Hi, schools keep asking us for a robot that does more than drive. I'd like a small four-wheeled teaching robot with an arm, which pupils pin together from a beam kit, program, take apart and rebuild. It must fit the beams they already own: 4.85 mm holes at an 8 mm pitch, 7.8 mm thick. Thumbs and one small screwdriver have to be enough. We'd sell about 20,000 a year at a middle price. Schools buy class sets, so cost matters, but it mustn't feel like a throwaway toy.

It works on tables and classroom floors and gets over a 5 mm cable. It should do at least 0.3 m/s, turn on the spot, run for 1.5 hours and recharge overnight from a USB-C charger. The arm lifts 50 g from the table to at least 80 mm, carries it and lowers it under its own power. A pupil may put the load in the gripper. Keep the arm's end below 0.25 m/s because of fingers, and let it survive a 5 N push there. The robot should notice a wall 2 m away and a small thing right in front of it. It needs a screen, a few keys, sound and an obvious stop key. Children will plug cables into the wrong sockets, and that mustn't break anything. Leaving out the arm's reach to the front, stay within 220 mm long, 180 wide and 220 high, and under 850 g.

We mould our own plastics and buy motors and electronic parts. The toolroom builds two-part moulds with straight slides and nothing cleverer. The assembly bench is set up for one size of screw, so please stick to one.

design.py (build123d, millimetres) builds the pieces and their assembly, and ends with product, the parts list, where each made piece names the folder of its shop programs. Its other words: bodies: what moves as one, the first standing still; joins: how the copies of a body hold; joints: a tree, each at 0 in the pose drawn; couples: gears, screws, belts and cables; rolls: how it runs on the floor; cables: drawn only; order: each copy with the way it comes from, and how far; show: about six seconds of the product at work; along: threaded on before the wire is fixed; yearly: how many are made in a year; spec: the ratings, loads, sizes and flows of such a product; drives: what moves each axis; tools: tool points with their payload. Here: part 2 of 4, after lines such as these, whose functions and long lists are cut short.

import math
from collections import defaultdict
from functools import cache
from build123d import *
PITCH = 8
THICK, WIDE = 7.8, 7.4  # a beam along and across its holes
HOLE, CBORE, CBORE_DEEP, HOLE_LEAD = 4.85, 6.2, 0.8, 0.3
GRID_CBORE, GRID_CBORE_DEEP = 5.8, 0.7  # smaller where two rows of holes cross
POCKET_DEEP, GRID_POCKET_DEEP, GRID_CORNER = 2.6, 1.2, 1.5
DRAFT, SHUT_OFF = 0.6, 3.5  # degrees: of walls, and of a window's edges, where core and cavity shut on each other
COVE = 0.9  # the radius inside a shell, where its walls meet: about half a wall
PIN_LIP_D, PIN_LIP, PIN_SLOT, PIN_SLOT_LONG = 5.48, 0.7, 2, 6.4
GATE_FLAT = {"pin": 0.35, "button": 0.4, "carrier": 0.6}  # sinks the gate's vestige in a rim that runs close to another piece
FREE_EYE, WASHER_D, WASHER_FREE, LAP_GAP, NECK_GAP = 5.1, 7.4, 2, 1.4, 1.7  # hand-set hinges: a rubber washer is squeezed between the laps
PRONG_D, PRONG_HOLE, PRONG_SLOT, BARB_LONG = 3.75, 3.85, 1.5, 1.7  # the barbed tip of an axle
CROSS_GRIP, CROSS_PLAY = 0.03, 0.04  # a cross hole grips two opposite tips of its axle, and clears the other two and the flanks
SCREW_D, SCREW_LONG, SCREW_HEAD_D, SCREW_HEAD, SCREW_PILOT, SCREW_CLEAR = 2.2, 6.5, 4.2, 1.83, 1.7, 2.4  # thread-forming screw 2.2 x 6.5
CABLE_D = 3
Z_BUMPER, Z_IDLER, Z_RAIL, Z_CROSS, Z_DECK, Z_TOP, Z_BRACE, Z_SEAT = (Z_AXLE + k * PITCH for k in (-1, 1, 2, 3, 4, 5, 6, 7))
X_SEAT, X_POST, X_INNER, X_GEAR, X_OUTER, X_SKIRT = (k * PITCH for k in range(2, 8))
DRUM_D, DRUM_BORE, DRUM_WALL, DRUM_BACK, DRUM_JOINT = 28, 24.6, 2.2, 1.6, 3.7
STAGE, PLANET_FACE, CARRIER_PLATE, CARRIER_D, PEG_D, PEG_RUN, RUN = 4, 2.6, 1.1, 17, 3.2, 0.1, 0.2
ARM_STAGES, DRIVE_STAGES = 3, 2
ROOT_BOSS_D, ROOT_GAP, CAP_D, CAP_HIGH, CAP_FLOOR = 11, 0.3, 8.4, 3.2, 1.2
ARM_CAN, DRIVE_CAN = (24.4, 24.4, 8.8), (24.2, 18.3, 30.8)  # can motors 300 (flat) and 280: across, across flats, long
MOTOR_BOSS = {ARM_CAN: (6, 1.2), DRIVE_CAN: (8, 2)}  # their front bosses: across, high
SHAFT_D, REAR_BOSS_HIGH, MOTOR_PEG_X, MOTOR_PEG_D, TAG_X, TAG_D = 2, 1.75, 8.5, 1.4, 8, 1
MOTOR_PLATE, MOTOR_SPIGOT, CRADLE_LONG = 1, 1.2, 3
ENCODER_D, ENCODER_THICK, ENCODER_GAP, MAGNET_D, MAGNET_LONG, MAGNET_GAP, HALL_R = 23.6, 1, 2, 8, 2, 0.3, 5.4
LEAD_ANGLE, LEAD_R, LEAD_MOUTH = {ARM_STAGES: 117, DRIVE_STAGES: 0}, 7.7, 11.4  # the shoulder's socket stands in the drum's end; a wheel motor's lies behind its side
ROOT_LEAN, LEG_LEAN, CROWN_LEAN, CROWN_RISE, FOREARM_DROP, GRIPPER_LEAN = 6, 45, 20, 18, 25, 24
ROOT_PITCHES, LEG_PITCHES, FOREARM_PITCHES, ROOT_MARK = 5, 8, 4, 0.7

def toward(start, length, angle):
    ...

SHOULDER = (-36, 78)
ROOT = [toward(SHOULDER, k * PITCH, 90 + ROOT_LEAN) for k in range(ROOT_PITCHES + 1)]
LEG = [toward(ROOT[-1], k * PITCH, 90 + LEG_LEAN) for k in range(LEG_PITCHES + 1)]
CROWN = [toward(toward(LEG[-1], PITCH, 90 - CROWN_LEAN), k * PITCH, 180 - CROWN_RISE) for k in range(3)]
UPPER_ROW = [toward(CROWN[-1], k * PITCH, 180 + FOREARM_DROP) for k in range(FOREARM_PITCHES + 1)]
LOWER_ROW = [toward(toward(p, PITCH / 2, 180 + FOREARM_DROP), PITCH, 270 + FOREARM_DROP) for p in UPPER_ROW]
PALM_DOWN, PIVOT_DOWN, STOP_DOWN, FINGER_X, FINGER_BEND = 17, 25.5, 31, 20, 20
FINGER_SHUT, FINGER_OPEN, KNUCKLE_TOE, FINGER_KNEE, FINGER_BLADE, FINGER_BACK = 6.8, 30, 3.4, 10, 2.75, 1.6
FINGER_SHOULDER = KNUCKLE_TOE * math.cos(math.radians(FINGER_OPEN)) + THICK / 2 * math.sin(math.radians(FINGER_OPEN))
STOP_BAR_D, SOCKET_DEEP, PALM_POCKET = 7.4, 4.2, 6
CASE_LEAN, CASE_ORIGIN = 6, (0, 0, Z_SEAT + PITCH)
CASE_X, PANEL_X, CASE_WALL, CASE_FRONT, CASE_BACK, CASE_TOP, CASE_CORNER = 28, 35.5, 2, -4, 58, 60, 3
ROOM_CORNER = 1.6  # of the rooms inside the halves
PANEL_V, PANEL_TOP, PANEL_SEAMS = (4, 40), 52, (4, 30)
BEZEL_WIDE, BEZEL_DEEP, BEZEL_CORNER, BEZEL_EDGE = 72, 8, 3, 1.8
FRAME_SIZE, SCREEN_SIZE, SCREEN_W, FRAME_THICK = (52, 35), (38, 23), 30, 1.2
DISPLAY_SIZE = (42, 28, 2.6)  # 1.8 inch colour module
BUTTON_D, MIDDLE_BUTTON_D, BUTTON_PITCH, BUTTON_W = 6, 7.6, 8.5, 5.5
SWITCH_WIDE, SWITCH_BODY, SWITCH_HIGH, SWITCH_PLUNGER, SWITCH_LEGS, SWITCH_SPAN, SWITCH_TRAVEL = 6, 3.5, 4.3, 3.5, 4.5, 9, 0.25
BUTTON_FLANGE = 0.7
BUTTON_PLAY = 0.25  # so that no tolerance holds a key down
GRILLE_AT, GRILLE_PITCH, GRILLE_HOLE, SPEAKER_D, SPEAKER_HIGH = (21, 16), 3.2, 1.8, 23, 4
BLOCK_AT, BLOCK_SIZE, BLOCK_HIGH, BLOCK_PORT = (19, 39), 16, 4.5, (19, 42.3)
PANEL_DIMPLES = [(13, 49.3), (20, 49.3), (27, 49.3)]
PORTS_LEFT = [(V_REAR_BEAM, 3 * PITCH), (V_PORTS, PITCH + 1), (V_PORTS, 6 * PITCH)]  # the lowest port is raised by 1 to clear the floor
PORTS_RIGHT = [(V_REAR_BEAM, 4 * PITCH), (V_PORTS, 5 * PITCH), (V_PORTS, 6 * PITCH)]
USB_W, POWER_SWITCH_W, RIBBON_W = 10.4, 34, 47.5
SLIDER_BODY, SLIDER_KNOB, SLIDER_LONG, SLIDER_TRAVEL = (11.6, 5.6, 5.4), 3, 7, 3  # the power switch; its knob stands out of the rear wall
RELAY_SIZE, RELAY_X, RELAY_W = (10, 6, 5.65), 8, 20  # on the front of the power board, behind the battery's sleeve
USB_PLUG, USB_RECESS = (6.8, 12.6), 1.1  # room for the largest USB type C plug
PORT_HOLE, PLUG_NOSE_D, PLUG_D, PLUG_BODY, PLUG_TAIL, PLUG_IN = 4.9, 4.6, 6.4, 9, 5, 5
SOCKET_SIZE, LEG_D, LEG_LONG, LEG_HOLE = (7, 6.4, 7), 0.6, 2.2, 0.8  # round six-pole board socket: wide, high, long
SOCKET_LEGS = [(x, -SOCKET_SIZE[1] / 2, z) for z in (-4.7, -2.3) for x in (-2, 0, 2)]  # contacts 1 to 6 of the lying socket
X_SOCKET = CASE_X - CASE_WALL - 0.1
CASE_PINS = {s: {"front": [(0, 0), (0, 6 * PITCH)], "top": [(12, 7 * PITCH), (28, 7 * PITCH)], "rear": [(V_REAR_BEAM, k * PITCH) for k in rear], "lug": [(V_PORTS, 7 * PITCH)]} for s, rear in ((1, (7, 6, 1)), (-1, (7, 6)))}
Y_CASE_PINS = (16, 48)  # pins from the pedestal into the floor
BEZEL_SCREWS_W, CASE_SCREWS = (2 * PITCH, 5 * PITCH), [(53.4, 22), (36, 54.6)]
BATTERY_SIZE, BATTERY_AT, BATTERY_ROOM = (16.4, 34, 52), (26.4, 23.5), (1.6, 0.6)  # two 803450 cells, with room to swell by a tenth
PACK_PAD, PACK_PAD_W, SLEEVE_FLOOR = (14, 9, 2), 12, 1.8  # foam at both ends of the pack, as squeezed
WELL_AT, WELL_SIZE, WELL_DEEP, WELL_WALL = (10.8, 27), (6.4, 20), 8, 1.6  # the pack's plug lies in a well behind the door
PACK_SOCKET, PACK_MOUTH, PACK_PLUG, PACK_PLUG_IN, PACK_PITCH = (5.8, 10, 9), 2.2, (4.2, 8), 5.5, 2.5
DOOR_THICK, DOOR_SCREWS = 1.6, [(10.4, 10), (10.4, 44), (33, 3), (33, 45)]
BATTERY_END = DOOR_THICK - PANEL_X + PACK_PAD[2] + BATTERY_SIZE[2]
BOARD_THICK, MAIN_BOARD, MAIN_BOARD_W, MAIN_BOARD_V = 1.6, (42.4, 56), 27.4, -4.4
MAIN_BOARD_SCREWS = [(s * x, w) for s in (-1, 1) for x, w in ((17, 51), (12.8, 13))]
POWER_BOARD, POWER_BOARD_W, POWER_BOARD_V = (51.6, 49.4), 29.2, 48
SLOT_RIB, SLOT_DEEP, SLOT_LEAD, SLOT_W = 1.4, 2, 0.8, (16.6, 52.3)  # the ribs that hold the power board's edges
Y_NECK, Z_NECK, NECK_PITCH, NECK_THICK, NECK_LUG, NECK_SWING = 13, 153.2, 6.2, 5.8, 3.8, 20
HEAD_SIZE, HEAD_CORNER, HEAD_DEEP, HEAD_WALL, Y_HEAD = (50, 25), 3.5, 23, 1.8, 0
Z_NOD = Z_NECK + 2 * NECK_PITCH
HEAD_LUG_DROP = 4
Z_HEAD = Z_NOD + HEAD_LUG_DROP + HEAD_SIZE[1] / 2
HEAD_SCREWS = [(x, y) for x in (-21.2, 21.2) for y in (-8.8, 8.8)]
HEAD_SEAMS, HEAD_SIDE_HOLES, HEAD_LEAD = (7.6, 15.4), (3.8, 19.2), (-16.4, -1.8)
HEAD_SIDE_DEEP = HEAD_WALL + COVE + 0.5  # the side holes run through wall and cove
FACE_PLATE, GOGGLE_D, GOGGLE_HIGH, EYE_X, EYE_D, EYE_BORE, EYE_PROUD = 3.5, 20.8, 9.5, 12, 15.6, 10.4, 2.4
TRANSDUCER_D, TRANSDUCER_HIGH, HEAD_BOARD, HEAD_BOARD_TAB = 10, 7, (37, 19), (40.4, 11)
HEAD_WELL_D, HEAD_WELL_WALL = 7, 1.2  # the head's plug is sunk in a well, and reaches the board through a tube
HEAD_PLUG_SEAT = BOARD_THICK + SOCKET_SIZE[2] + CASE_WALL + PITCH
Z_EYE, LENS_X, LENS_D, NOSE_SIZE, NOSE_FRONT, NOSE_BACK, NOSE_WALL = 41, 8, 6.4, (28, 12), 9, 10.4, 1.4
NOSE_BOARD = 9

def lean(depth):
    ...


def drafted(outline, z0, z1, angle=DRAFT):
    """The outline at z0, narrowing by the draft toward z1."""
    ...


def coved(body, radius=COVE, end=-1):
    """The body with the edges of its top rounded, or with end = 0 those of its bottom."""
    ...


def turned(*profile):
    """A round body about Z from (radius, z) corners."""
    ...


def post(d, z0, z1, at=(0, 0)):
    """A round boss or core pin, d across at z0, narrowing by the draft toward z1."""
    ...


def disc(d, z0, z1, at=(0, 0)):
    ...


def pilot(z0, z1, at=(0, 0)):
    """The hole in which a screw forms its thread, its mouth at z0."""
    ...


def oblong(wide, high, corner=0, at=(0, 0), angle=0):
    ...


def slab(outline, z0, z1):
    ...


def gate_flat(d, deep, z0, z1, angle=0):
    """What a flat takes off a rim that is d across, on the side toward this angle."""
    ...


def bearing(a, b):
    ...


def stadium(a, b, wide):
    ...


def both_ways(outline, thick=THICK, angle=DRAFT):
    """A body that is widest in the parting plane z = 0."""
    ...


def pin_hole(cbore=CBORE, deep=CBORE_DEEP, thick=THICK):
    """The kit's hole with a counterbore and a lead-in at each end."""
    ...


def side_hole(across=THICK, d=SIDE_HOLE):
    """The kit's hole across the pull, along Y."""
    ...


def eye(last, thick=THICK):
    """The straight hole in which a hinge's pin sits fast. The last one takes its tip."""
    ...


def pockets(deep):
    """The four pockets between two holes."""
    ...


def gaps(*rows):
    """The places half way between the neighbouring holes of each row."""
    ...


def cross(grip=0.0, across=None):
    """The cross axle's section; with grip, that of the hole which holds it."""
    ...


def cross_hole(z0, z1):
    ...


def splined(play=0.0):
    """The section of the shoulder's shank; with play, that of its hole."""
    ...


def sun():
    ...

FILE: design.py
@cache
def make_motor_rotor(can):
    """Bought with its brass pinion, on the standard 2 mm shaft."""
    front = MOTOR_PLATE + MOTOR_SPIGOT + 0.1
    with BuildPart() as p:
        add(disc(SHAFT_D, -can[2] - ENCODER_GAP - ENCODER_THICK - MAGNET_GAP - MAGNET_LONG, front))
        add(slab(sun(), front, front + PLANET_FACE))
    return p.part


@cache
def make_magnet():
    with BuildPart() as p:
        add(disc(MAGNET_D, 0, MAGNET_LONG))
        add(disc(SHAFT_D - 0.02, 0, MAGNET_LONG), mode=Mode.SUBTRACT)
    return p.part


@cache
def make_encoder_spacer():
    """Keeps the board's copper off the motor's can; a blind pocket takes the legs of a lying socket."""
    with BuildPart() as p:
        add(disc(ENCODER_D, 0, ENCODER_GAP))
        add(disc(MOTOR_BOSS[DRIVE_CAN][0] + 0.4, 0, ENCODER_GAP), mode=Mode.SUBTRACT)
        add(slab(oblong(6.4, 4.6, 1, (0, LEAD_MOUTH - SOCKET_SIZE[2] / 2)), 0.7, ENCODER_GAP), mode=Mode.SUBTRACT)
        for side in (-1, 1):
            add(disc(TAG_D + 0.3, 0, ENCODER_GAP, (side * TAG_X, 0)), mode=Mode.SUBTRACT)
            add(disc(TAG_D + 2, 1, ENCODER_GAP, (side * TAG_X, 0)), mode=Mode.SUBTRACT)
    return p.part


def encoder_socket(stages):
    """Where the module's socket sits on its board: upright for the shoulder, lying for the wheels."""
    if stages == ARM_STAGES:
        return Location((0, LEAD_R, ENCODER_THICK + SOCKET_SIZE[2]))
    return Plane((0, LEAD_MOUTH, ENCODER_THICK + SOCKET_SIZE[1] / 2), x_dir=(-1, 0, 0), z_dir=(0, 1, 0)).location


def contacts(socket, points=SOCKET_LEGS):
    """x and y of a socket's contacts 1 to 6, from its place on the board."""
    return [(round(at.X, 3), round(at.Y, 3)) for at in ((socket * Location(point)).position for point in points)]


@cache
def make_encoder_board(stages):
    with BuildPart() as p:
        add(disc(ENCODER_D, 0, ENCODER_THICK))
        add(disc(SHAFT_D + 1, 0, ENCODER_THICK), mode=Mode.SUBTRACT)
        with Locations((-TAG_X, 0), (TAG_X, 0)):
            add(disc(TAG_D + 0.2, 0, ENCODER_THICK), mode=Mode.SUBTRACT)
        if stages == DRIVE_STAGES:
            with Locations(*contacts(encoder_socket(stages))):
                add(disc(LEG_HOLE, 0, ENCODER_THICK), mode=Mode.SUBTRACT)
    return p.part


@cache
def make_screw():
    with BuildPart() as p:
        add(turned((0, -SCREW_LONG), (0.2, -SCREW_LONG), (SCREW_D / 2, -4.74), (SCREW_D / 2, 0), (SCREW_HEAD_D / 2, 0), (SCREW_HEAD_D / 2, 1.06), (1.4, SCREW_HEAD), (0, SCREW_HEAD)))
        with Locations((0, 0, SCREW_HEAD)):
            Box(2.2, 0.5, 1.6, mode=Mode.SUBTRACT)
            Box(0.5, 2.2, 1.6, mode=Mode.SUBTRACT)
    return p.part


# =====================================================================================================================
# Arm and gripper. The arm's beams are drawn in the robot's y and z.
CRANKED_SIDE_HOLES = [Location((*at, 0), (0, 0, 90 + LEG_LEAN)) for at in LEG[1:-1]]
ELBOW_SIDE_HOLES = [Location((*at, 0), (0, 0, FOREARM_DROP)) for at in UPPER_ROW[1:4]]


def root_marks(first):
    """Two round recesses and a square one in the front of the arm's root. They are shallow, and slant with the long leg's slide"""
    taper = lambda k: max(0, 1 - k / 3) * (ROOT_BOSS_D - THICK) / 2
    marks = [(k, stadium((0, 0), (0, 0), HOLE)) for k in (1, 2) if k > first] + [(4.5, oblong(3, 3, 0.5))]
    for k, outline in marks:
        floor = toward(toward(SHOULDER, k * PITCH, 90 + ROOT_LEAN), THICK / 2 + taper(k) - ROOT_MARK, 180 + ROOT_LEAN)
        with BuildPart() as p:
            extrude(Plane((*floor, 0), x_dir=(0, 0, 1), z_dir=(*toward((0, 0), 1, 180 + ROOT_LEAN), 0)) * outline, amount=THICK, dir=(*toward((0, 0), 1, 180 + LEG_LEAN), 0))
        yield p.part


@cache
def make_cranked_beam(first):
    """One side of the upper arm, from that hole of the root on. The side at the motor's face is splined on the shoulder's shank, and widens toward it."""
    root, crown, marks = ROOT[first:], [LEG[-1], *CROWN[:2]], list(root_marks(first))
    with BuildPart() as p:
        for a, b in ((root[0], root[-1]), (LEG[0], LEG[-1]), *zip(crown, crown[1:])):
            add(both_ways(stadium(a, b, THICK)))
        if first == 0:
            with BuildSketch(mode=Mode.PRIVATE) as foot:
                Polygon(*[toward(at, wide / 2, ROOT_LEAN + angle) for at, wide, angle in ((SHOULDER, ROOT_BOSS_D - 0.1, 0), (ROOT[3], THICK - 0.1, 0), (ROOT[3], THICK - 0.1, 180), (SHOULDER, ROOT_BOSS_D - 0.1, 180))], align=None)
            add([both_ways(foot.sketch), both_ways(stadium(SHOULDER, SHOULDER, ROOT_BOSS_D))])
            with Locations(SHOULDER):
                add([drafted(splined(0.05 + 2 * lean(THICK / 2)), side * THICK / 2, 0) for side in (-1, 1)], mode=Mode.SUBTRACT)
        with Locations(*ROOT[max(first, 1):], *LEG[1:], *CROWN[:2]):
            add(pin_hole(GRID_CBORE, GRID_CBORE_DEEP), mode=Mode.SUBTRACT)
        with Locations(*CRANKED_SIDE_HOLES):
            add(side_hole(), mode=Mode.SUBTRACT)
        add(marks, mode=Mode.SUBTRACT)
        with Locations(*gaps(ROOT[max(first, 1):], LEG, crown)):
            add(pockets(GRID_POCKET_DEEP), mode=Mode.SUBTRACT)
    return p.part


@cache
def make_elbow_beam():
    """The middle layer, which ties the upper arm to both rows of the forearm."""
    rows = ([LEG[-1], CROWN[0]], CROWN, UPPER_ROW[:4])
    with BuildPart() as p:
        for row in (*rows, [UPPER_ROW[0], LOWER_ROW[0]], [UPPER_ROW[2], LOWER_ROW[2]]):
            add(both_ways(stadium(row[0], row[-1], THICK), angle=2 * DRAFT))
        with Locations(LEG[-1], *CROWN, *UPPER_ROW[1:4], LOWER_ROW[0], LOWER_ROW[2]):
            add(pin_hole(GRID_CBORE, GRID_CBORE_DEEP), mode=Mode.SUBTRACT)
        with Locations(*ELBOW_SIDE_HOLES):
            add(split(side_hole(), Plane.ZX, mode=Mode.PRIVATE), mode=Mode.SUBTRACT)
        with Locations(*gaps(*rows)):
            add(pockets(POCKET_DEEP), mode=Mode.SUBTRACT)
    return p.part


FOREARM_ROWS = [[(k * PITCH + up / 2, up) for k in range(FOREARM_PITCHES + 1)] for up in (0, PITCH)]


@cache
def make_forearm(hand):
    """One cheek of the forearm: two staggered rows of holes, and at the origin a lap for the wrist whose two shoulders are its stops. hand: 1 for the right cheek, -1 for the left."""
    lower, upper = FOREARM_ROWS
    with BuildSketch() as cheek:
        Polygon(lower[0], lower[-1], upper[-1], upper[0], align=None)
        offset(amount=THICK / 2 - 0.1)
    with BuildPart() as p:
        add(both_ways(cheek.sketch))
        add(eye(hand > 0), mode=Mode.SUBTRACT)
        with Locations(*lower[1:], *upper):
            add(pin_hole(GRID_CBORE, GRID_CBORE_DEEP), mode=Mode.SUBTRACT)
        with Locations(*upper[1:-1]):
            add(split(side_hole(), Plane.ZX, mode=Mode.PRIVATE), mode=Mode.SUBTRACT)
        with Locations(*gaps(lower[1:], upper)):
            add(pockets(GRID_POCKET_DEEP), mode=Mode.SUBTRACT)
        add(slab(oblong(FOREARM_PITCHES * PITCH + THICK, 0.5, at=(upper[2][0] + PITCH / 2, PITCH / 2)), -THICK / 2, 0.3 - THICK / 2), mode=Mode.SUBTRACT)  # the seam between the rows
        add(drafted(oblong(2 * PITCH + 0.4, 2 * PITCH + 0.4, 1, (-PITCH / 2, -PITCH / 2)), THICK / 2, -LAP_GAP / 2), mode=Mode.SUBTRACT)
        if hand < 0:
            mirror(about=Plane.XZ, mode=Mode.REPLACE)
    return p.part


@cache
def make_saddle():
    """The spacer at the arm's root; its foot rides just clear of the drum."""
    row, foot = [(k * PITCH, 0) for k in (3, 4)], DRUM_D / 2 + 0.5
    with BuildPart() as p:
        add(both_ways(stadium(*row, THICK)))
        add(both_ways(oblong(3 * PITCH - foot, THICK + 2, 1, ((3 * PITCH + foot) / 2 - 1, 0))))
        add([post(2 * foot + 0.1, side * THICK / 2, 0) for side in (-1, 1)], mode=Mode.SUBTRACT)
        with Locations(*row):
            add(pin_hole(GRID_CBORE, GRID_CBORE_DEEP), mode=Mode.SUBTRACT)
        with Locations(*gaps(row)):
            add(pockets(POCKET_DEEP), mode=Mode.SUBTRACT)
        add([drafted(oblong(3.4, 6.6, 1, (foot + 3.2, 0)), side * THICK / 2, side) for side in (-1, 1)], mode=Mode.SUBTRACT)
    return p.part


@cache
def make_palm():
    """Y up toward the wrist, Z forward. A cross bar between the knuckles, two legs behind it for the stop bar, and a stem between the wrist links."""
    half, back = FINGER_X - PITCH / 2, -THICK / 2
    stem = Plane((0, 0, PITCH), x_dir=(0, 1, 0), z_dir=(1, 0, 0))
    with BuildPart() as p:
        add(drafted(oblong(2 * half, THICK, at=(0, -PALM_DOWN)), back, THICK / 2))
        fillet(p.edges().filter_by(Axis.X).group_by(Axis.Z)[-1], 2)
        for side in (-1, 1):
            add(drafted(stadium((side * PITCH, -PALM_DOWN), (side * PITCH, -STOP_DOWN), WIDE), back, back - THICK))
        add(stem * both_ways(stadium((-PITCH, 0), (-2 * PITCH, 0), WIDE)))
        add(stem * both_ways(oblong(5.2, 2.8, at=(-PALM_DOWN + 0.6, -PITCH / 2)), THICK - 0.4))
        with Locations(*[stem.location * Location((-k * PITCH, 0)) for k in (1, 2)]):
            add(pin_hole(GRID_CBORE, GRID_CBORE_DEEP), mode=Mode.SUBTRACT)
        with Locations(*[(side * PITCH, -STOP_DOWN, -THICK) for side in (-1, 1)]):
            add(pin_hole(GRID_CBORE, GRID_CBORE_DEEP), mode=Mode.SUBTRACT)
        for side in (-1, 1):  # cored from behind
            add(drafted(oblong(4.6, 4.6, 1, (side * PITCH, -PALM_DOWN)), back - THICK, THICK / 2 - 1.6), mode=Mode.SUBTRACT)
            add(drafted(oblong(4.6, 5.6, 1, (side * PITCH, -PIVOT_DOWN + 1.6)), back - THICK, back - 1.6), mode=Mode.SUBTRACT)
            end = Plane((0, -PALM_DOWN, 0), x_dir=(0, 1, 0), z_dir=(side, 0, 0))
            add(end * cross_hole(half - SOCKET_DEEP, half), mode=Mode.SUBTRACT)
            add(end * slab(cross(-CROSS_PLAY, PRONG_HOLE), 0, half - SOCKET_DEEP), mode=Mode.SUBTRACT)
        add(drafted(oblong(PALM_POCKET, 5.2, 0.4, (0, -PALM_DOWN)), back, THICK / 2 - 1.6), mode=Mode.SUBTRACT)
    return p.part


@cache
def make_knuckle():
    """The finger's pivot at the origin, in a lap; above it a barrel that a cross axle keys on the palm's end. The toe's corners stop the finger."""
    barrel = Plane((PALM_DOWN - PIVOT_DOWN, 0, 0), x_dir=(1, 0, 0), z_dir=(0, 1, 0))
    reach = PIVOT_DOWN - PALM_DOWN
    with BuildPart() as p:
        add(barrel * both_ways(stadium((0, 0), (0, 0), THICK - 0.2)))
        add(drafted(oblong(reach + KNUCKLE_TOE, THICK - 0.1, at=((KNUCKLE_TOE - reach) / 2, 0)), -LAP_GAP / 2, -THICK / 2))
        add(post(THICK - 0.3, -LAP_GAP / 2, -THICK / 2))
        add(drafted(oblong(THICK / 2, THICK - 0.1, at=(THICK / 4 - reach, 0)), -LAP_GAP / 2, 0))
        add(eye(True), mode=Mode.SUBTRACT)
        add(barrel * cross_hole(-THICK, THICK), mode=Mode.SUBTRACT)
        add([barrel * disc(GRID_CBORE, side * THICK / 2, side * (THICK / 2 - GRID_CBORE_DEEP)) for side in (-1, 1)], mode=Mode.SUBTRACT)
    return p.part


def finger_point(along, inward=0.0):
    """A place on the finger's blade, from its knee."""
    return toward(toward((FINGER_KNEE, 0), along, FINGER_BEND), inward, 90 + FINGER_BEND)


FINGER_SIDE_HOLES = [Location((*finger_point(k * PITCH), 0), (0, 0, FINGER_BEND)) for k in (1, 2)]


@cache
def make_finger(hand):
    """Its pivot at the origin, in a lap whose shoulder meets the knuckle's toe when the finger is open; a tapered blade carries the tip. hand: 1 for the right one, -1 for the left."""
    long, inner, outer = 2.75 * PITCH, FINGER_BLADE - THICK / 2, -THICK / 2 - FINGER_BACK
    with BuildSketch() as blade:
        Polygon((FINGER_SHOULDER + 0.3, -THICK / 2 + 0.3), finger_point(0, outer), finger_point(1.5 * PITCH, outer), finger_point(long, -THICK / 2), finger_point(long, inner), finger_point(0, inner), align=None)
        fillet(blade.vertices().sort_by(Axis.X)[-2:], 1)
    with BuildPart() as p:
        add(both_ways(stadium((0, 0), (FINGER_KNEE, 0), THICK)))
        add(both_ways(blade.sketch))
        add(disc(FREE_EYE, -THICK, THICK), mode=Mode.SUBTRACT)
        add(disc(CBORE, THICK / 2 - GRID_CBORE_DEEP, THICK), mode=Mode.SUBTRACT)
        with Locations((FINGER_KNEE, 0)):
            add(pin_hole(GRID_CBORE, GRID_CBORE_DEEP), mode=Mode.SUBTRACT)
        with Locations(*FINGER_SIDE_HOLES):
            add(side_hole(), mode=Mode.SUBTRACT)
            add(disc(GRID_CBORE, THICK / 2, THICK).moved(Rotation(90, 0, 0)), mode=Mode.SUBTRACT)
        add(drafted(oblong(2 * FINGER_SHOULDER, 2 * PITCH), -THICK / 2, LAP_GAP / 2), mode=Mode.SUBTRACT)
        if hand < 0:
            mirror(about=Plane.XZ, mode=Mode.REPLACE)
    return p.part


@cache
def make_stop_bar():
    """Lies between the fingers, and stops each as the tips meet."""
    shut = math.radians(FINGER_SHUT)
    end = FINGER_X - (THICK / 2 + STOP_BAR_D / 2) / math.cos(shut) - (STOP_DOWN - PIVOT_DOWN) * math.tan(shut)
    with BuildPart() as p:
        add(both_ways(stadium((-end, 0), (end, 0), STOP_BAR_D)))
        fillet(p.edges().group_by(Axis.Z)[-1], 1)
        with Locations((-PITCH, 0), (PITCH, 0)):
            add(pin_hole(GRID_CBORE, GRID_CBORE_DEEP), mode=Mode.SUBTRACT)
        add(drafted(oblong(7.4, 4.2, 1), -THICK / 2, THICK / 2 - 2), mode=Mode.SUBTRACT)
        with Locations((-end - 0.8, 0), (end + 0.8, 0)):
            add(drafted(oblong(2.2, 3, 0.5), -THICK / 2, THICK / 2 - 2), mode=Mode.SUBTRACT)
        with Locations((-3.6, 0, THICK / 2), (3.6, 0, THICK / 2)):
            Box(0.5, THICK, 0.6, mode=Mode.SUBTRACT)
    return p.part


# =====================================================================================================================
# Controller. The halves are drawn in v and w, and pulled sideways.
def case_point(y, z):
    """v and w of a point of the robot."""
    return toward((0, 0), math.hypot(y - CASE_ORIGIN[1], z - CASE_ORIGIN[2]), bearing(CASE_ORIGIN[1:], (y, z)) + CASE_LEAN)


def floor_w(v, lift=0.0):
    """The floor lies level on the pedestal."""
    return v * math.tan(math.radians(CASE_LEAN)) + (lift - PITCH / 2) / math.cos(math.radians(CASE_LEAN))


def case_outline(inset=0.0, front=CASE_FRONT, corner=None):
    back, top = CASE_BACK - inset, CASE_TOP - inset
    with BuildSketch() as s:
        Polygon((front, floor_w(front, inset)), (back, floor_w(back, inset)), (back, top), (front, top), align=None)
        fillet(s.vertices().group_by(Axis.X)[-1], corner or CASE_CORNER - inset)
    return s.sketch


def panel_outline(inset=0.0, corner=0.0):
    (front, back), lift = PANEL_V, inset + lean(CASE_X) + 0.05
    with BuildSketch() as s:
        Polygon((front + inset, floor_w(front + inset, lift)), (back - inset, floor_w(back - inset, lift)), (back - inset, PANEL_TOP - inset), (front + inset, PANEL_TOP - inset), align=None)
        if corner:
            fillet(s.vertices(), corner)
    return s.sketch


def floor_pin_planes():
    return [Plane((*case_point(y, Z_SEAT + PITCH / 2), X_SEAT), z_dir=(*toward((0, 0), 1, 90 + CASE_LEAN), 0)) for y in Y_CASE_PINS]


def slot_ribs():
    """Before, behind, under and over the power board's edge, each with a lead-in"""
    low, high = (POWER_BOARD_W + side * (POWER_BOARD[1] / 2 + 0.1) for side in (-1, 1))
    return [oblong(SLOT_RIB, SLOT_RIB, at=(POWER_BOARD_V + side * (BOARD_THICK + SLOT_RIB + 0.3) / 2, w)) for side in (-1, 1) for w in SLOT_W] + [
        oblong(SLOT_RIB, abs(wall - edge), at=(POWER_BOARD_V, (wall + edge) / 2)) for edge, wall in ((low, floor_w(POWER_BOARD_V, CASE_WALL - 0.6)), (high, CASE_TOP - CASE_WALL + 0.6))]


def slider_window():
    """Half of the window for the power switch's knob, in the rear wall"""
    return drafted(oblong(2 * CASE_WALL, SLIDER_KNOB + 1, at=(CASE_BACK - CASE_WALL / 2, POWER_SWITCH_W)), 0, (SLIDER_KNOB + SLIDER_TRAVEL) / 2 + 0.3, SHUT_OFF)


def case_half(panel_x, pins):
    """What both halves share: walls, side panel, pin holes, the neck's lug and the power board's slot."""
    inner, lug = CASE_X - CASE_WALL, case_point(Y_NECK, Z_NECK)
    with BuildPart() as p:
        add(drafted(case_outline(), 0, CASE_X))
        add(drafted(panel_outline(), CASE_X, panel_x))
        add(drafted(oblong(3.4, WIDE - 0.4, at=(CASE_FRONT + 2.1, 7 * PITCH)), CASE_X, PANEL_X))
        add(drafted(oblong(THICK + 1, 2, at=toward(lug, PITCH / 2 + 1, 270 + CASE_LEAN), angle=CASE_LEAN), 0, PITCH))  # level plinth under the neck links
        add(drafted(stadium(lug, toward(lug, PITCH / 2, 270 + CASE_LEAN), WIDE), 0, NECK_LUG / 2))
        add(disc(HOLE, 0, NECK_LUG / 2, lug), mode=Mode.SUBTRACT)
        add(coved(drafted(case_outline(CASE_WALL - 0.2, CASE_FRONT - 5, ROOM_CORNER), 0, inner)), mode=Mode.SUBTRACT)
        add(coved(drafted(panel_outline(CASE_WALL + 0.1, ROOM_CORNER), inner - 2 * COVE, panel_x - CASE_WALL)), mode=Mode.SUBTRACT)
        for rib in slot_ribs():
            add([drafted(rib, inner, inner - SLOT_DEEP), drafted(rib, inner - SLOT_DEEP, inner - SLOT_DEEP - SLOT_LEAD, 20)])
        add(slider_window(), mode=Mode.SUBTRACT)
        for at in (at for row in pins.values() for at in row):
            add(disc(HOLE, inner, CASE_X, at), mode=Mode.SUBTRACT)
            if not PITCH < at[1] < CASE_TOP - PITCH:  # room for the pin's lip where it lies close under a wall
                add(post(PIN_LIP_D + 0.7, 0, inner, at), mode=Mode.SUBTRACT)
        for w in BEZEL_SCREWS_W:
            add(disc(SCREW_CLEAR, inner, CASE_X, (0, w)), mode=Mode.SUBTRACT)
        for plane in floor_pin_planes():
            add(plane * disc(HOLE, -1, CASE_WALL + 0.4), mode=Mode.SUBTRACT)
    return p.part


def screw_bosses(d):
    """Each runs into the wall beside it."""
    for at, angle in zip(CASE_SCREWS, (0, 90)):
        with BuildSketch() as s:
            add(oblong(d / 2 + 4.4, d, at=toward(at, 2.2 - d / 4, angle), angle=angle))
            fillet(s.vertices().sort_by(Axis.Y if angle else Axis.X)[:2], d / 2 - 0.5)
        yield drafted(s.sketch, CASE_X - CASE_WALL, 0)


def grille_holes():
    rows = [(GRILLE_PITCH * (i + j % 2 / 2), GRILLE_PITCH * j * math.sqrt(3) / 2) for i in range(-4, 5) for j in range(-4, 5)]
    return [(GRILLE_AT[0] + v, GRILLE_AT[1] + w) for v, w in rows if math.hypot(v, w) < SPEAKER_D / 2 - 1.8]


@cache
def make_left_half():
    inner, panel = CASE_X - CASE_WALL, PANEL_X - CASE_WALL
    with BuildPart() as p:
        add(case_half(PANEL_X, CASE_PINS[1]))
        add(post(SPEAKER_D + 2.6, panel, panel - 2.8, GRILLE_AT))  # the speaker's pocket
        add(disc(SPEAKER_D + 0.2, panel, panel - 2.8, GRILLE_AT), mode=Mode.SUBTRACT)
        with Locations(*grille_holes()):
            add(disc(GRILLE_HOLE, panel, PANEL_X), mode=Mode.SUBTRACT)
        for w in PANEL_SEAMS:
            add(slab(oblong(2 * PANEL_V[1], 0.4, at=(PANEL_V[0], w)), PANEL_X - 0.3, PANEL_X), mode=Mode.SUBTRACT)
        with Locations(*PANEL_DIMPLES):
            add(disc(3.8, PANEL_X - 0.9, PANEL_X), mode=Mode.SUBTRACT)
        add(slab(oblong(BLOCK_SIZE - 2.8, BLOCK_SIZE - 2.8, 0.6, BLOCK_AT), panel, PANEL_X), mode=Mode.SUBTRACT)
        with Locations(*PORTS_LEFT):
            add(disc(PORT_HOLE, inner, CASE_X), mode=Mode.SUBTRACT)
        add(list(screw_bosses(4.9)))  # screw bosses
        for at in CASE_SCREWS:
            add(pilot(0, 7, at), mode=Mode.SUBTRACT)
    return p.part


def lead_notch():
    """Lets the pack's three leads from its sleeve into the well."""
    return oblong(PITCH, PITCH, at=(WELL_AT[0] + PITCH / 2, WELL_AT[1]))

@cache
def make_right_half():
    """It carries the battery's sleeve, which is closed at its far end, the well for its plug, three more ports and the USB socket"""
    inner, face = CASE_X - CASE_WALL, PANEL_X - DOOR_THICK
    floor = -BATTERY_END - PACK_PAD[2]
    wide, high = (size + room + 2 * lean(face - floor) for size, room in zip(BATTERY_SIZE, BATTERY_ROOM))
    with BuildPart() as p:
        add(case_half(face, CASE_PINS[-1]))
        add(coved(drafted(oblong(wide + 4.4, high + 4, ROOM_CORNER + SLEEVE_FLOOR, BATTERY_AT), face - CASE_WALL, floor - SLEEVE_FLOOR), COVE + SLEEVE_FLOOR, 0))
        root = p.edges().filter_by(GeomType.LINE).sort_by_distance((BATTERY_AT[0] + wide / 2 + 2.2, BATTERY_AT[1], inner))[0]
        fillet(root, COVE)  # where the sleeve hangs on the side wall
        add(coved(drafted(oblong(wide, high, ROOM_CORNER, BATTERY_AT), face, floor), end=0), mode=Mode.SUBTRACT)
        add(drafted(oblong(WELL_SIZE[0] + 2 * WELL_WALL + 0.4, WELL_SIZE[1] + 2 * WELL_WALL, 1, WELL_AT), face - CASE_WALL, face - WELL_DEEP - WELL_WALL))
        add(drafted(oblong(*WELL_SIZE, at=WELL_AT), face, face - WELL_DEEP), mode=Mode.SUBTRACT)
        add(slab(oblong(PACK_SOCKET[0] + RUN, PACK_SOCKET[1] + RUN, at=WELL_AT), face - WELL_DEEP - WELL_WALL, face), mode=Mode.SUBTRACT)
        add(slab(lead_notch(), face - 2.6, face), mode=Mode.SUBTRACT)
        for at in DOOR_SCREWS:
            add(post(4.6, face - CASE_WALL, face - 6.5, at))
            add(pilot(face, face - 5.5, at), mode=Mode.SUBTRACT)
        add(list(screw_bosses(7.6)))
        for at in CASE_SCREWS:
            add(post(5.1, CASE_X, 2, at), mode=Mode.SUBTRACT)
            add(disc(SCREW_CLEAR, 0, 2, at), mode=Mode.SUBTRACT)
        with Locations(*PORTS_RIGHT):
            add(disc(PORT_HOLE, inner, CASE_X), mode=Mode.SUBTRACT)
        add(slab(oblong(4, 9.8, 0.6, (POWER_BOARD_V + 2.4, USB_W)), inner, CASE_X), mode=Mode.SUBTRACT)  # USB type C
        add(slab(oblong(*USB_PLUG, 1.5, (POWER_BOARD_V + 2.4, USB_W)), CASE_X - USB_RECESS, CASE_X), mode=Mode.SUBTRACT)
        mirror(about=Plane.XZ, mode=Mode.REPLACE)
    return p.part


@cache
def make_battery_door():
    """A service cover, screwed on both sides of the pack, which is charged in place; it also holds the pack's plug in"""
    with BuildPart() as p:
        add(slab(panel_outline(0.1), 0, DOOR_THICK))
        with Locations(*DOOR_SCREWS):
            add(disc(SCREW_CLEAR, 0, DOOR_THICK), mode=Mode.SUBTRACT)
        mirror(about=Plane.XZ, mode=Mode.REPLACE)
    return p.part


@cache
def make_port_block():
    """The raised block on the left panel, which holds the speaker's socket."""
    port = (BLOCK_PORT[0] - BLOCK_AT[0], BLOCK_PORT[1] - BLOCK_AT[1])
    with BuildPart() as p:
        add(drafted(oblong(BLOCK_SIZE, BLOCK_SIZE, 2), 0, BLOCK_HIGH))
        fillet(p.edges().group_by(Axis.Z)[-1], 0.6)
        add(slab(oblong(BLOCK_SIZE - 3, BLOCK_SIZE - 3, 0.6), 0, -CASE_WALL))
        add(drafted(oblong(BLOCK_SIZE - 5.2, BLOCK_SIZE - 5.2, 0.5), -CASE_WALL, BLOCK_HIGH - CASE_WALL), mode=Mode.SUBTRACT)
        add(drafted(oblong(SOCKET_SIZE[0] + 0.3, SOCKET_SIZE[1] + 0.3, at=port), -CASE_WALL, BLOCK_HIGH - CASE_WALL), mode=Mode.SUBTRACT)
        add(slab(oblong(SOCKET_SIZE[0] + 0.4, BLOCK_SIZE / 2, at=(port[0], BLOCK_SIZE / 4)), -CASE_WALL, 0), mode=Mode.SUBTRACT)
        add(disc(PORT_HOLE, 0, BLOCK_HIGH, port), mode=Mode.SUBTRACT)
        with Locations((-3.6, -3.9), (3.6, -3.9)):
            add(disc(HOLE, BLOCK_HIGH - 1, BLOCK_HIGH), mode=Mode.SUBTRACT)
        add(slab(oblong(BLOCK_SIZE, 0.4, at=(0, -0.4)), BLOCK_HIGH - 0.3, BLOCK_HIGH), mode=Mode.SUBTRACT)
    return p.part


def button_places():
    return [(k * BUTTON_PITCH, BUTTON_W) for k in range(-2, 3)]


@cache
def make_bezel():
    """The front shell in x and w; Z forward from the halves' rim."""
    high, inner = CASE_TOP + PITCH / 2, BEZEL_DEEP - CASE_WALL
    middle, screen, board = (0, CASE_TOP - high / 2), (0, SCREEN_W), CASE_FRONT - MAIN_BOARD_V
    with BuildPart() as p:
        add(drafted(oblong(BEZEL_WIDE, high, BEZEL_CORNER, middle), 0, BEZEL_DEEP))
        fillet(p.edges().group_by(Axis.Z)[-1], BEZEL_EDGE)
        add(coved(drafted(oblong(BEZEL_WIDE - 2 * CASE_WALL, high - 2 * CASE_WALL + 0.6, 1.2, middle), 0, inner), CASE_WALL / 2), mode=Mode.SUBTRACT)
        add(slab(oblong(FRAME_SIZE[0] + 3, FRAME_SIZE[1] + 1, 2, screen), inner - 0.6, inner))
        for side in (-1, 1):
            for w in BEZEL_SCREWS_W:  # posts for the four screws through the halves
                add(drafted(oblong(4.4, 4.6, at=(side * (CASE_X - CASE_WALL - 2.2), w)), inner, CASE_FRONT - 2.6))
                add(Plane((0, w, CASE_FRONT), z_dir=(side, 0, 0)) * disc(SCREW_PILOT, CASE_X - SCREW_LONG - 1, CASE_X), mode=Mode.SUBTRACT)
        for at in MAIN_BOARD_SCREWS:
            add(post(4.5, inner, board, at))
            add(pilot(board, board + 5.4, at), mode=Mode.SUBTRACT)
        add(slab(oblong(FRAME_SIZE[0] + 0.2, FRAME_SIZE[1] + 0.2, 2.1, screen), BEZEL_DEEP - FRAME_THICK, BEZEL_DEEP), mode=Mode.SUBTRACT)
        add(slab(oblong(DISPLAY_SIZE[0] + 0.3, DISPLAY_SIZE[1] + 0.3, at=screen), inner - 0.6, BEZEL_DEEP), mode=Mode.SUBTRACT)
        for at in button_places():
            add(disc((BUTTON_D if at[0] else MIDDLE_BUTTON_D) + 0.3, inner - 0.6, BEZEL_DEEP, at), mode=Mode.SUBTRACT)
        for x, w in ((-2 * PITCH, CASE_TOP), (2 * PITCH, CASE_TOP), (2 * PITCH, CASE_TOP - high)):  # notches in the top and bottom edges
            add(slab(oblong(PITCH, 1.8, at=(x, w)), BEZEL_DEEP - 2.8, BEZEL_DEEP), mode=Mode.SUBTRACT)
            add(slab(oblong(1.2, 3.6, at=(x - PITCH / 2 + 0.6, w)), BEZEL_DEEP - 1.1, BEZEL_DEEP), mode=Mode.SUBTRACT)
        for at, angle in [((side * BEZEL_WIDE / 2, PANEL_TOP), 0) for side in (-1, 1)] + [((k * PITCH, CASE_TOP - high), 90) for k in (-2, 0)]:  # seams in the flanks and the lower edge
            add(drafted(oblong(0.8, 0.4 + 2 * lean(BEZEL_DEEP), at=at, angle=angle), BEZEL_DEEP, 0), mode=Mode.SUBTRACT)
    return p.part


@cache
def make_screen_frame():
    with BuildPart() as p:
        add(slab(oblong(*FRAME_SIZE, 2), 0, FRAME_THICK))
        add(slab(oblong(SCREEN_SIZE[0] + 0.1, SCREEN_SIZE[1] + 0.1, 0.5), 0, FRAME_THICK), mode=Mode.SUBTRACT)
    return p.part


@cache
def make_pane():
    with BuildPart() as p:
        add(slab(oblong(*SCREEN_SIZE, 0.5), 0, FRAME_THICK))
    return p.part


@cache
def make_display():
    with BuildPart() as p:
        add(slab(oblong(*DISPLAY_SIZE[:2]), 0, -DISPLAY_SIZE[2]))
    return p.part


@cache
def make_display_pad():
    """Foam between the display and the main board, drawn as squeezed by 30%"""
    with BuildPart() as p:
        add(slab(oblong(DISPLAY_SIZE[0] - 12, DISPLAY_SIZE[1] - 14), 0, BEZEL_DEEP - FRAME_THICK - DISPLAY_SIZE[2] - (CASE_FRONT - MAIN_BOARD_V)))
    return p.part


@cache
def make_button(d):
    """Its flange is trapped behind the bezel, and rests on the switch."""
    flange = BEZEL_DEEP - CASE_WALL - BUTTON_PLAY - (CASE_FRONT - MAIN_BOARD_V) - SWITCH_HIGH
    top = flange + BUTTON_PLAY + CASE_WALL + 0.7
    with BuildPart() as p:
        add(turned((0, 0), (d / 2 + BUTTON_FLANGE, 0), (d / 2 + BUTTON_FLANGE, flange), (d / 2, flange), (d / 2 - 0.04, top - 0.4), (d / 2 - 0.4, top), (0.5, top), (0, top - 0.3)))
        add(gate_flat(d + 2 * BUTTON_FLANGE, GATE_FLAT["button"], 0, flange), mode=Mode.SUBTRACT)
    return p.part


@cache
def make_switch_body():
    """Bought: tactile switch 6 x 6 x 4.3 for surface mounting."""
    side = SWITCH_WIDE / 2
    leg = [(side - 0.3, 1), (side - 0.3, 1.3), (side + 0.7, 1.3), (side + 0.7, 0.3), (SWITCH_SPAN / 2, 0.3), (SWITCH_SPAN / 2, 0), (side + 0.4, 0), (side + 0.4, 1)]
    with BuildPart() as p:
        add(slab(oblong(SWITCH_WIDE, SWITCH_WIDE), 0, SWITCH_BODY - 0.4))
        add(slab(oblong(SWITCH_WIDE - 0.3, SWITCH_WIDE - 0.3), SWITCH_BODY - 0.4, SWITCH_BODY))  # the steel cover and the pegs that rivet it on
        with Locations(*[(s * 0.38 * SWITCH_WIDE, t * 0.38 * SWITCH_WIDE, SWITCH_BODY + 0.1) for s in (-1, 1) for t in (-1, 1)]):
            Cylinder(0.07 * SWITCH_WIDE, 0.2)
        with Locations((0, 0, SWITCH_BODY)):
            Cylinder(SWITCH_PLUNGER / 2 + 0.1, 2.6, mode=Mode.SUBTRACT)
        for y in (-SWITCH_LEGS / 2, SWITCH_LEGS / 2):
            with BuildSketch(Plane.XZ.offset(y)):
                Polygon(*reversed(leg), align=None)
                mirror(about=Plane.YZ)
            extrude(amount=0.35, both=True)
    return p.part


@cache
def make_switch_plunger():
    with BuildPart() as p:
        add(disc(SWITCH_PLUNGER, SWITCH_BODY - 0.8, SWITCH_HIGH))
        chamfer(p.faces().sort_by(Axis.Z)[-1].edges(), 0.15)
    return p.part


@cache
def make_main_board():
    """X and Y as the bezel's, seen from behind; the parts face the rear."""
    with BuildPart() as p:
        add(slab(oblong(*MAIN_BOARD, 1), 0, BOARD_THICK))
        with Locations(*[(x, w - MAIN_BOARD_W) for x, w in MAIN_BOARD_SCREWS]):
            add(disc(SCREW_CLEAR, 0, BOARD_THICK), mode=Mode.SUBTRACT)
    return p.part


def port_sockets():
    """The six sockets on the power board, whose top faces forward: the mouth outward, the key away from the board."""
    for s, (v, w) in [(1, at) for at in PORTS_LEFT] + [(-1, at) for at in PORTS_RIGHT]:
        mouth, key = Vector(s, 0, 0), Vector(0, 0, math.copysign(1, POWER_BOARD_V - v))
        yield Plane((s * X_SOCKET, w - POWER_BOARD_W, POWER_BOARD_V + BOARD_THICK / 2 - v), x_dir=key.cross(mouth), z_dir=mouth).location


@cache
def make_power_board():
    with BuildPart() as p:
        add(slab(oblong(*POWER_BOARD, 1), 0, BOARD_THICK))
        with Locations(*[at for socket in port_sockets() for at in contacts(socket)]):
            add(disc(LEG_HOLE, 0, BOARD_THICK), mode=Mode.SUBTRACT)
    return p.part


@cache
def make_slider_body():
    """Bought: slide switch for surface mounting."""
    with BuildPart() as p:
        add(slab(oblong(*SLIDER_BODY[:2]), 0, SLIDER_BODY[2]))
        add(slab(oblong(SLIDER_KNOB + SLIDER_TRAVEL, SLIDER_KNOB + 0.1), SLIDER_BODY[2] - 2, SLIDER_BODY[2]), mode=Mode.SUBTRACT)
    return p.part


@cache
def make_relay():
    """Bought; its legs are left off"""
    with BuildPart() as p:
        add(slab(oblong(*RELAY_SIZE[:2]), 0, RELAY_SIZE[2]))
    return p.part


@cache
def make_slider_knob():
    """Drawn switched on."""
    with BuildPart() as p:
        add(slab(oblong(SLIDER_KNOB, SLIDER_KNOB, 0.4, (SLIDER_TRAVEL / 2, 0)), SLIDER_BODY[2] - 1.95, SLIDER_BODY[2] + SLIDER_LONG))
    return p.part


@cache
def make_socket(lying):
    """Bought: round six-pole socket with a key, its mouth on z = 0. It lies on six legs, or stands on six pads; pads and contacts are left off"""
    with BuildPart() as p:
        add(slab(oblong(*SOCKET_SIZE[:2]), 0, -SOCKET_SIZE[2]))
        add(disc(PLUG_NOSE_D - 0.02, 0, -PLUG_IN - 0.2), mode=Mode.SUBTRACT)
        add(slab(oblong(3, 1, at=(0, PLUG_NOSE_D / 2 + 0.1)), 0, -PLUG_IN - 0.2))
        if lying:
            with Locations(*SOCKET_LEGS):
                add(disc(LEG_D, 0, LEG_LONG).moved(Rotation(90, 0, 0)))
    return p.part


@cache
def make_plug(nose, body, tail):
    """Moulded on the bought lead; the flat on its nose keys it. A long nose reaches through a beam."""
    r, bore = PLUG_D / 2, CABLE_D / 2 + 0.05
    with BuildPart() as p:
        add(turned((0, -nose), (PLUG_NOSE_D / 2 - 0.4, -nose), (PLUG_NOSE_D / 2, -nose + 0.4), (PLUG_NOSE_D / 2, 0), (r, 0), (r, body - 3.4), (r - 0.4, body - 3.4), (r - 0.4, body - 2.6), (r, body - 2.6),
                   (r - 0.2, body), (r - 0.8, body), (r - 1.1, body + tail), (bore, body + tail), (bore, body), (0, body)))
        add(slab(oblong(PLUG_NOSE_D, 1, at=(0, PLUG_NOSE_D / 2 + 0.05)), -nose, -nose + PLUG_IN + min(0.3, nose - PLUG_IN)), mode=Mode.SUBTRACT)
    return p.part


@cache
def make_pack_pad():
    """Foam at the pack's ends, drawn as squeezed by a third"""
    with BuildPart() as p:
        add(slab(oblong(*PACK_PAD[:2]), 0, PACK_PAD[2]))
    return p.part


@cache
def make_battery():
    with BuildPart() as p:
        add(slab(oblong(*BATTERY_SIZE[:2], 3), 0, -BATTERY_SIZE[2]))
    return p.part


@cache
def make_pack_socket():
    """Bought: it snaps into the well's floor from inside, which lies from z = 0 down."""
    (wide, high, long), mouth = PACK_SOCKET, PACK_MOUTH
    with BuildPart() as p:
        add(slab(oblong(wide, high), mouth - long, mouth))
        add(slab(oblong(wide, high + 2.4), -WELL_WALL - 1, -WELL_WALL))
        with BuildSketch(Plane.YZ):
            Polygon((-high / 2 - 0.5, 0.1), (high / 2 + 0.5, 0.1), (high / 2, mouth - 0.2), (-high / 2, mouth - 0.2), align=None)
        extrude(amount=1.2, both=True)
        add(slab(oblong(*PACK_PLUG), mouth - PACK_PLUG_IN, mouth), mode=Mode.SUBTRACT)
        add(slab(oblong(1, 1.2, at=(PACK_PLUG[0] / 2, 0)), mouth - PACK_PLUG_IN, mouth), mode=Mode.SUBTRACT)
    return p.part


@cache
def make_pack_plug():
    """On the pack's leads, which leave it sideways; a rib keys it."""
    mouth, top = PACK_MOUTH, WELL_DEEP - 0.2
    with BuildPart() as p:
        add(slab(oblong(*PACK_PLUG), mouth - PACK_PLUG_IN, mouth))
        add(slab(oblong(0.8, 1, at=(PACK_PLUG[0] / 2, 0)), mouth - PACK_PLUG_IN, mouth))
        add(slab(oblong(PACK_PLUG[0] + 1, PACK_PLUG[1] + 1, 0.5), mouth, top))
    return p.part


@cache
def make_speaker():
    with BuildPart() as p:
        add(turned((0, -0.6), (SPEAKER_D / 2 - 1.5, -0.6), (SPEAKER_D / 2 - 1.5, 0), (SPEAKER_D / 2, 0), (SPEAKER_D / 2, -2), (6, -2.6), (6, -SPEAKER_HIGH), (0, -SPEAKER_HIGH)))
    return p.part


# =====================================================================================================================
# Neck, head and nose sensor
X_NECK = PITCH - 0.1 - NECK_THICK / 2
NECK_LAP = X_NECK - NECK_LUG / 2 - NECK_GAP


@cache
def make_neck_link(last):
    """Its square foot stands on the controller; the two shoulders at its top stop the head's nod. Its top is thinned on +Z for a friction washer. last: the one that takes the tip of the hinge's pin."""
    top, r = (2 * NECK_PITCH, 0), HEAD_LUG_DROP
    shoulder = toward(toward(top, r, NECK_SWING), 3.2, 90 + NECK_SWING)
    with BuildSketch() as ears:
        Polygon((top[0] - 2, -3), (shoulder[0] - 1.6, -shoulder[1]), (shoulder[0], -shoulder[1]), toward(top, r - 0.15, -NECK_SWING), toward(top, r - 0.15, NECK_SWING), shoulder, (shoulder[0] - 1.6, shoulder[1]), (top[0] - 2, 3), align=None)
    with BuildPart() as p:
        add(both_ways(oblong(THICK, THICK, 1.8), NECK_THICK))
        add(both_ways(oblong(2 * NECK_PITCH, WIDE - 1, at=(NECK_PITCH, 0)), NECK_THICK - 0.3))
        add(both_ways(stadium(top, top, THICK), NECK_THICK))
        extrude(ears.sketch, amount=NECK_THICK / 2 - 0.4, both=True)
        add(pin_hole(GRID_CBORE, GRID_CBORE_DEEP, NECK_THICK), mode=Mode.SUBTRACT)
        with Locations(top):
            add(eye(last, NECK_THICK), mode=Mode.SUBTRACT)
        with Locations((NECK_PITCH, 0)):
            Cylinder(1.7, THICK, rotation=(90, 0, 0), mode=Mode.SUBTRACT)
        add(slab(oblong(2 * THICK, 2 * THICK, at=(top[0] + THICK / 2 - 0.1, 0)), NECK_LAP, NECK_THICK), mode=Mode.SUBTRACT)
    return p.part


def head_lug_plane():
    return Plane((0, Z_NOD - Z_HEAD, Y_NECK - Y_HEAD), x_dir=(0, 1, 0), z_dir=(1, 0, 0))


def head_room():
    wide, high = HEAD_SIZE
    return coved(drafted(oblong(wide - 2 * HEAD_WALL - 0.4, high - 2 * HEAD_WALL, HEAD_CORNER - HEAD_WALL), 0, HEAD_DEEP - DRUM_BACK))


@cache
def make_head_shell():
    """Its mouth on z = 0, Z toward the rear."""
    (wide, high), inner, mouth = HEAD_SIZE, HEAD_DEEP - DRUM_BACK, BOARD_THICK + SOCKET_SIZE[2] + 0.2
    with BuildPart() as p:
        add(drafted(oblong(wide, high, HEAD_CORNER), 0, HEAD_DEEP))
        fillet(p.edges().group_by(Axis.Z)[-1], 1.5)
        add(head_lug_plane() * slab(stadium((0, 0), (1.6, 0), WIDE), -NECK_LUG / 2, NECK_LUG / 2))
        add(head_lug_plane() * disc(FREE_EYE, -NECK_LUG, NECK_LUG), mode=Mode.SUBTRACT)
        add(head_room(), mode=Mode.SUBTRACT)
        for at in HEAD_SCREWS:
            add(post(4.8, inner, 0, at))
            add(pilot(0, 7, at), mode=Mode.SUBTRACT)
        with Locations(*[(x, y * (high / 2 - HEAD_WALL - 0.7)) for x in (-EYE_X, EYE_X) for y in (-1, 1)]):  # ledges behind the board
            add(drafted(oblong(1.6, 2.8), inner, BOARD_THICK))
        add(post(HEAD_WELL_D + 2 * HEAD_WELL_WALL, inner, HEAD_PLUG_SEAT - HEAD_WELL_WALL, HEAD_LEAD))
        add(post(PORT_HOLE + 2 * HEAD_WELL_WALL + 0.2, HEAD_PLUG_SEAT, mouth, HEAD_LEAD))
        add(post(HEAD_WELL_D, HEAD_DEEP, HEAD_PLUG_SEAT, HEAD_LEAD), mode=Mode.SUBTRACT)
        add(post(PORT_HOLE + 2 * lean(HEAD_PLUG_SEAT - mouth), HEAD_PLUG_SEAT, mouth, HEAD_LEAD), mode=Mode.SUBTRACT)
        for side in (-1, 1):
            face = Plane((side * wide / 2, 0, 0), x_dir=(0, 0, 1), z_dir=(side, 0, 0))
            for z in HEAD_SEAMS:
                add(face * slab(oblong(0.4, high, at=(z, 0)), 0, -0.5), mode=Mode.SUBTRACT)
            add(face * disc(1.4, 0, -0.7, (HEAD_SIDE_HOLES[-1], -side * (high / 2 - HEAD_CORNER))), mode=Mode.SUBTRACT)
            for z in HEAD_SIDE_HOLES:
                add(face * disc(HOLE, 0, -HEAD_SIDE_DEEP, (z, 0)), mode=Mode.SUBTRACT)
                add(face * disc(CBORE, 0, -CBORE_DEEP, (z, 0)), mode=Mode.SUBTRACT)
                for y in (-1, 1):
                    with BuildSketch(face) as pocket:
                        Polygon((z, y * 5.6), (z - 2.4, y * 3.4), (z + 2.4, y * 3.4), align=None)
                    extrude(pocket.sketch, amount=0.9, dir=-face.z_dir, mode=Mode.SUBTRACT)
    return p.part


def goggles(inset=0.0):
    """Two barrels and the narrower bridge between them."""
    with BuildSketch() as s:
        with Locations((-EYE_X, 0), (EYE_X, 0)):
            Circle(GOGGLE_D / 2 - inset)
        Rectangle(2 * EYE_X, GOGGLE_D - 2 - 2 * inset)
    return s.sketch


@cache
def make_head_face():
    """Z forward from the shell's mouth."""
    (wide, high), wall = HEAD_SIZE, 1.6
    with BuildPart() as p:
        add(drafted(oblong(wide, high, HEAD_CORNER), 0, FACE_PLATE))
        add(drafted(goggles(), FACE_PLATE, GOGGLE_HIGH))
        add(slab(goggles(1.2), GOGGLE_HIGH - 0.6, GOGGLE_HIGH), mode=Mode.SUBTRACT)
        add(drafted(goggles(wall), 0, GOGGLE_HIGH - 0.6 - wall), mode=Mode.SUBTRACT)
        for side in (-1, 1):  # a seam along each barrel
            add(drafted(oblong(0.7, 0.4 + 2 * lean(GOGGLE_HIGH), at=(side * (EYE_X + GOGGLE_D / 2), 0)), GOGGLE_HIGH, FACE_PLATE), mode=Mode.SUBTRACT)
        for y in (-1, 1):
            add(slab(oblong(2 * EYE_X - 2, 3, at=(0, y * high / 2)), FACE_PLATE - 2, FACE_PLATE), mode=Mode.SUBTRACT)
        with Locations((-EYE_X, 0), (EYE_X, 0)):
            add(disc(EYE_D + 0.05, 0, GOGGLE_HIGH), mode=Mode.SUBTRACT)
        with Locations(*HEAD_SCREWS):
            add(post(SCREW_CLEAR + 0.1, FACE_PLATE, 0), mode=Mode.SUBTRACT)
            add(post(HOLE, FACE_PLATE, 1.4), mode=Mode.SUBTRACT)
    return p.part


@cache
def make_eye_ring():
    """Bonded into the face from behind, by its flange."""
    r, bore, top = EYE_D / 2, EYE_BORE / 2, EYE_PROUD + 2.2
    with BuildPart() as p:
        add(turned((bore, -1.2), (r + 0.6, -1.2), (r + 0.6, 0), (r, 0), (r, 1.8), (r - 0.05, top - 0.4), (r - 0.4, top), (bore + 1.2, top), (bore + 0.15, top - 2)))
    return p.part


@cache
def make_transducer():
    """Bought; its two legs are left off"""
    with BuildPart() as p:
        add(turned((0, 0), (TRANSDUCER_D / 2, 0), (TRANSDUCER_D / 2, TRANSDUCER_HIGH), (3.4, TRANSDUCER_HIGH), (3.4, TRANSDUCER_HIGH - 1), (2.2, TRANSDUCER_HIGH - 1), (2.2, TRANSDUCER_HIGH - 4), (0, TRANSDUCER_HIGH - 4)))
    return p.part


@cache
def make_head_board():
    with BuildPart() as p:
        with BuildSketch() as outline:
            Rectangle(*HEAD_BOARD)
            Rectangle(*HEAD_BOARD_TAB)
            fillet(outline.vertices(), 0.8)
        extrude(amount=BOARD_THICK)
    return p.part


def nose_outline(inset=0.0):
    return stadium((-LENS_X, 0), (LENS_X, 0), NOSE_SIZE[1] - 2 * inset)


@cache
def make_nose_front():
    """Z forward from the seam; a hood round each lens."""
    floor = NOSE_FRONT - 2.4
    with BuildPart() as p:
        add(drafted(nose_outline(), 0, NOSE_FRONT - 1))
        with Locations((-LENS_X, 0), (LENS_X, 0)):
            add(disc(NOSE_SIZE[1] - 0.6, NOSE_FRONT - 1, NOSE_FRONT))
            add(turned((0, floor), (LENS_D / 2 + 0.4, floor), (NOSE_SIZE[1] / 2 - 1.4, NOSE_FRONT), (0, NOSE_FRONT)), mode=Mode.SUBTRACT)
            add(disc(LENS_D + 0.05, 0, floor), mode=Mode.SUBTRACT)
            add(post(NOSE_SIZE[1] - 2 * NOSE_WALL - 0.6, 0, floor - NOSE_WALL), mode=Mode.SUBTRACT)
        add(drafted(oblong(4.4, NOSE_SIZE[1] - 2 * NOSE_WALL - 0.6, 1), 0, NOSE_FRONT - 1 - NOSE_WALL), mode=Mode.SUBTRACT)
    return p.part


@cache
def make_nose_back():
    """Z toward the rear; the row of three holes on top pins it under the nose's top bar."""
    row = [(k * PITCH, Z_CROSS - Z_EYE) for k in (-1, 0, 1)]
    with BuildPart() as p:
        add(drafted(nose_outline(), 0, NOSE_BACK - THICK))
        add(drafted(stadium(row[0], row[-1], THICK), NOSE_BACK - THICK, NOSE_BACK))
        add(drafted(oblong(NOSE_SIZE[0] - 8, 11.4, 2, (0, 1.1)), NOSE_BACK - THICK, NOSE_BACK))
        add(slab(nose_outline(NOSE_WALL), 0, 1), mode=Mode.SUBTRACT)
        add(drafted(oblong(NOSE_SIZE[0] - 11, 7.9, 1, (0, 0.45)), 1, NOSE_BACK - DRUM_BACK), mode=Mode.SUBTRACT)
        with Locations(*[(*at, NOSE_BACK - THICK / 2) for at in row]):
            add(pin_hole(GRID_CBORE, GRID_CBORE_DEEP), mode=Mode.SUBTRACT)
        add(disc(PORT_HOLE, NOSE_BACK - DRUM_BACK, NOSE_BACK), mode=Mode.SUBTRACT)
    return p.part


@cache
def make_lens():
    """A domed cap over the emitter or the receiver, bonded in from behind by its flange."""
    r = LENS_D / 2
    with BuildPart() as p:
        with BuildSketch(Plane.XZ):
            with BuildLine():
                Polyline((r, 1.6), (r, 0), (r + 0.7, 0), (r + 0.7, -1.1), (r - 1.2, -1.1), (r - 1.25, 1.1), (0, 1.7), (0, 3))
                TangentArc((0, 3), (r, 1.6), tangent=(1, 0))
            make_face()
        revolve(axis=Axis.Z)
    return p.part


@cache
def make_nose_board():
    with BuildPart() as p:
        add(slab(stadium((-LENS_X, 0), (LENS_X, 0), NOSE_BOARD), 0, 1))
    return p.part


# =====================================================================================================================
# The building instructions. Each call places one copy and is one step of the assembly.
X, Y, Z = Vector(1, 0, 0), Vector(0, 1, 0), Vector(0, 0, 1)
FLIP = Rotation(0, 180, 0)
COLOURS = {"White": "#eeeeec", "Grey": "#b4b5b4", "Dark": "#5a5c5e", "Black": "#1b1b1c", "Blue": "#1488d2", "Red": "#d8161c"}
ABS, ACETAL, NYLON, GLASS_NYLON, STEEL = "ABS", "acetal (POM)", "PA6", "PA6-GF30", "alloy steel 42CrMo4"
shapes, pieces, places, bodies, eyes = {}, {}, defaultdict(list), {"frame": []}, []
joins, joints, couples, order = [], [], [], []
open_steps = [order]


def made(name, colour, material, make, *sizes, folder=None):
    shapes[name] = (make, sizes)
    pieces[name] = {"folder": folder or name.lower().replace(" ", "_"), "material": material, "finish": f"{COLOURS[colour]} plastic" if colour in COLOURS else colour}
    return name


def bought(name, title, finish, material, grams, make, *sizes):
    shapes[name] = (make, sizes)
    pieces[name] = {"bought": title, "finish": finish, "material": material, "grams": grams}
    return name


def kit(colour, kind, material, make, *sizes):
    """One mould, run in several colours."""
    return made(f"{colour} {kind}", colour, material, make, *sizes, folder=kind.replace(" ", "_"))


def frame(origin, along, up):
    return Plane(Vector(origin), x_dir=along, z_dir=up).location


def spot(at, *point):
    return (at * Location(point)).position


def heading(at, way):
    return spot(at, *way) - at.position


def numbers(v):
    return [round(c, 4) + 0.0 for c in v]


def step(copies, way, travel=30):
    first = not any("put" in s for s in open_steps[-1])
    open_steps[-1].append({"put": copies} if first else {"put": copies, "from": numbers(way), "travel": travel})


def put(piece, at, way, holes=(), side_holes=(), body="frame", travel=30):
    """holes and side_holes: where pins may pass along the piece's Z and Y. With no way, the caller gives the step."""
    places[piece].append(at)
    copy = f"{piece}-{len(places[piece])}"
    bodies.setdefault(body, []).append(copy)
    eyes.extend((spot(at, *p), heading(at, axis), copy, body) for row, axis in ((holes, Z), (side_holes, Y)) for p in row)
    if way:
        step([copy], way, travel)
    return copy
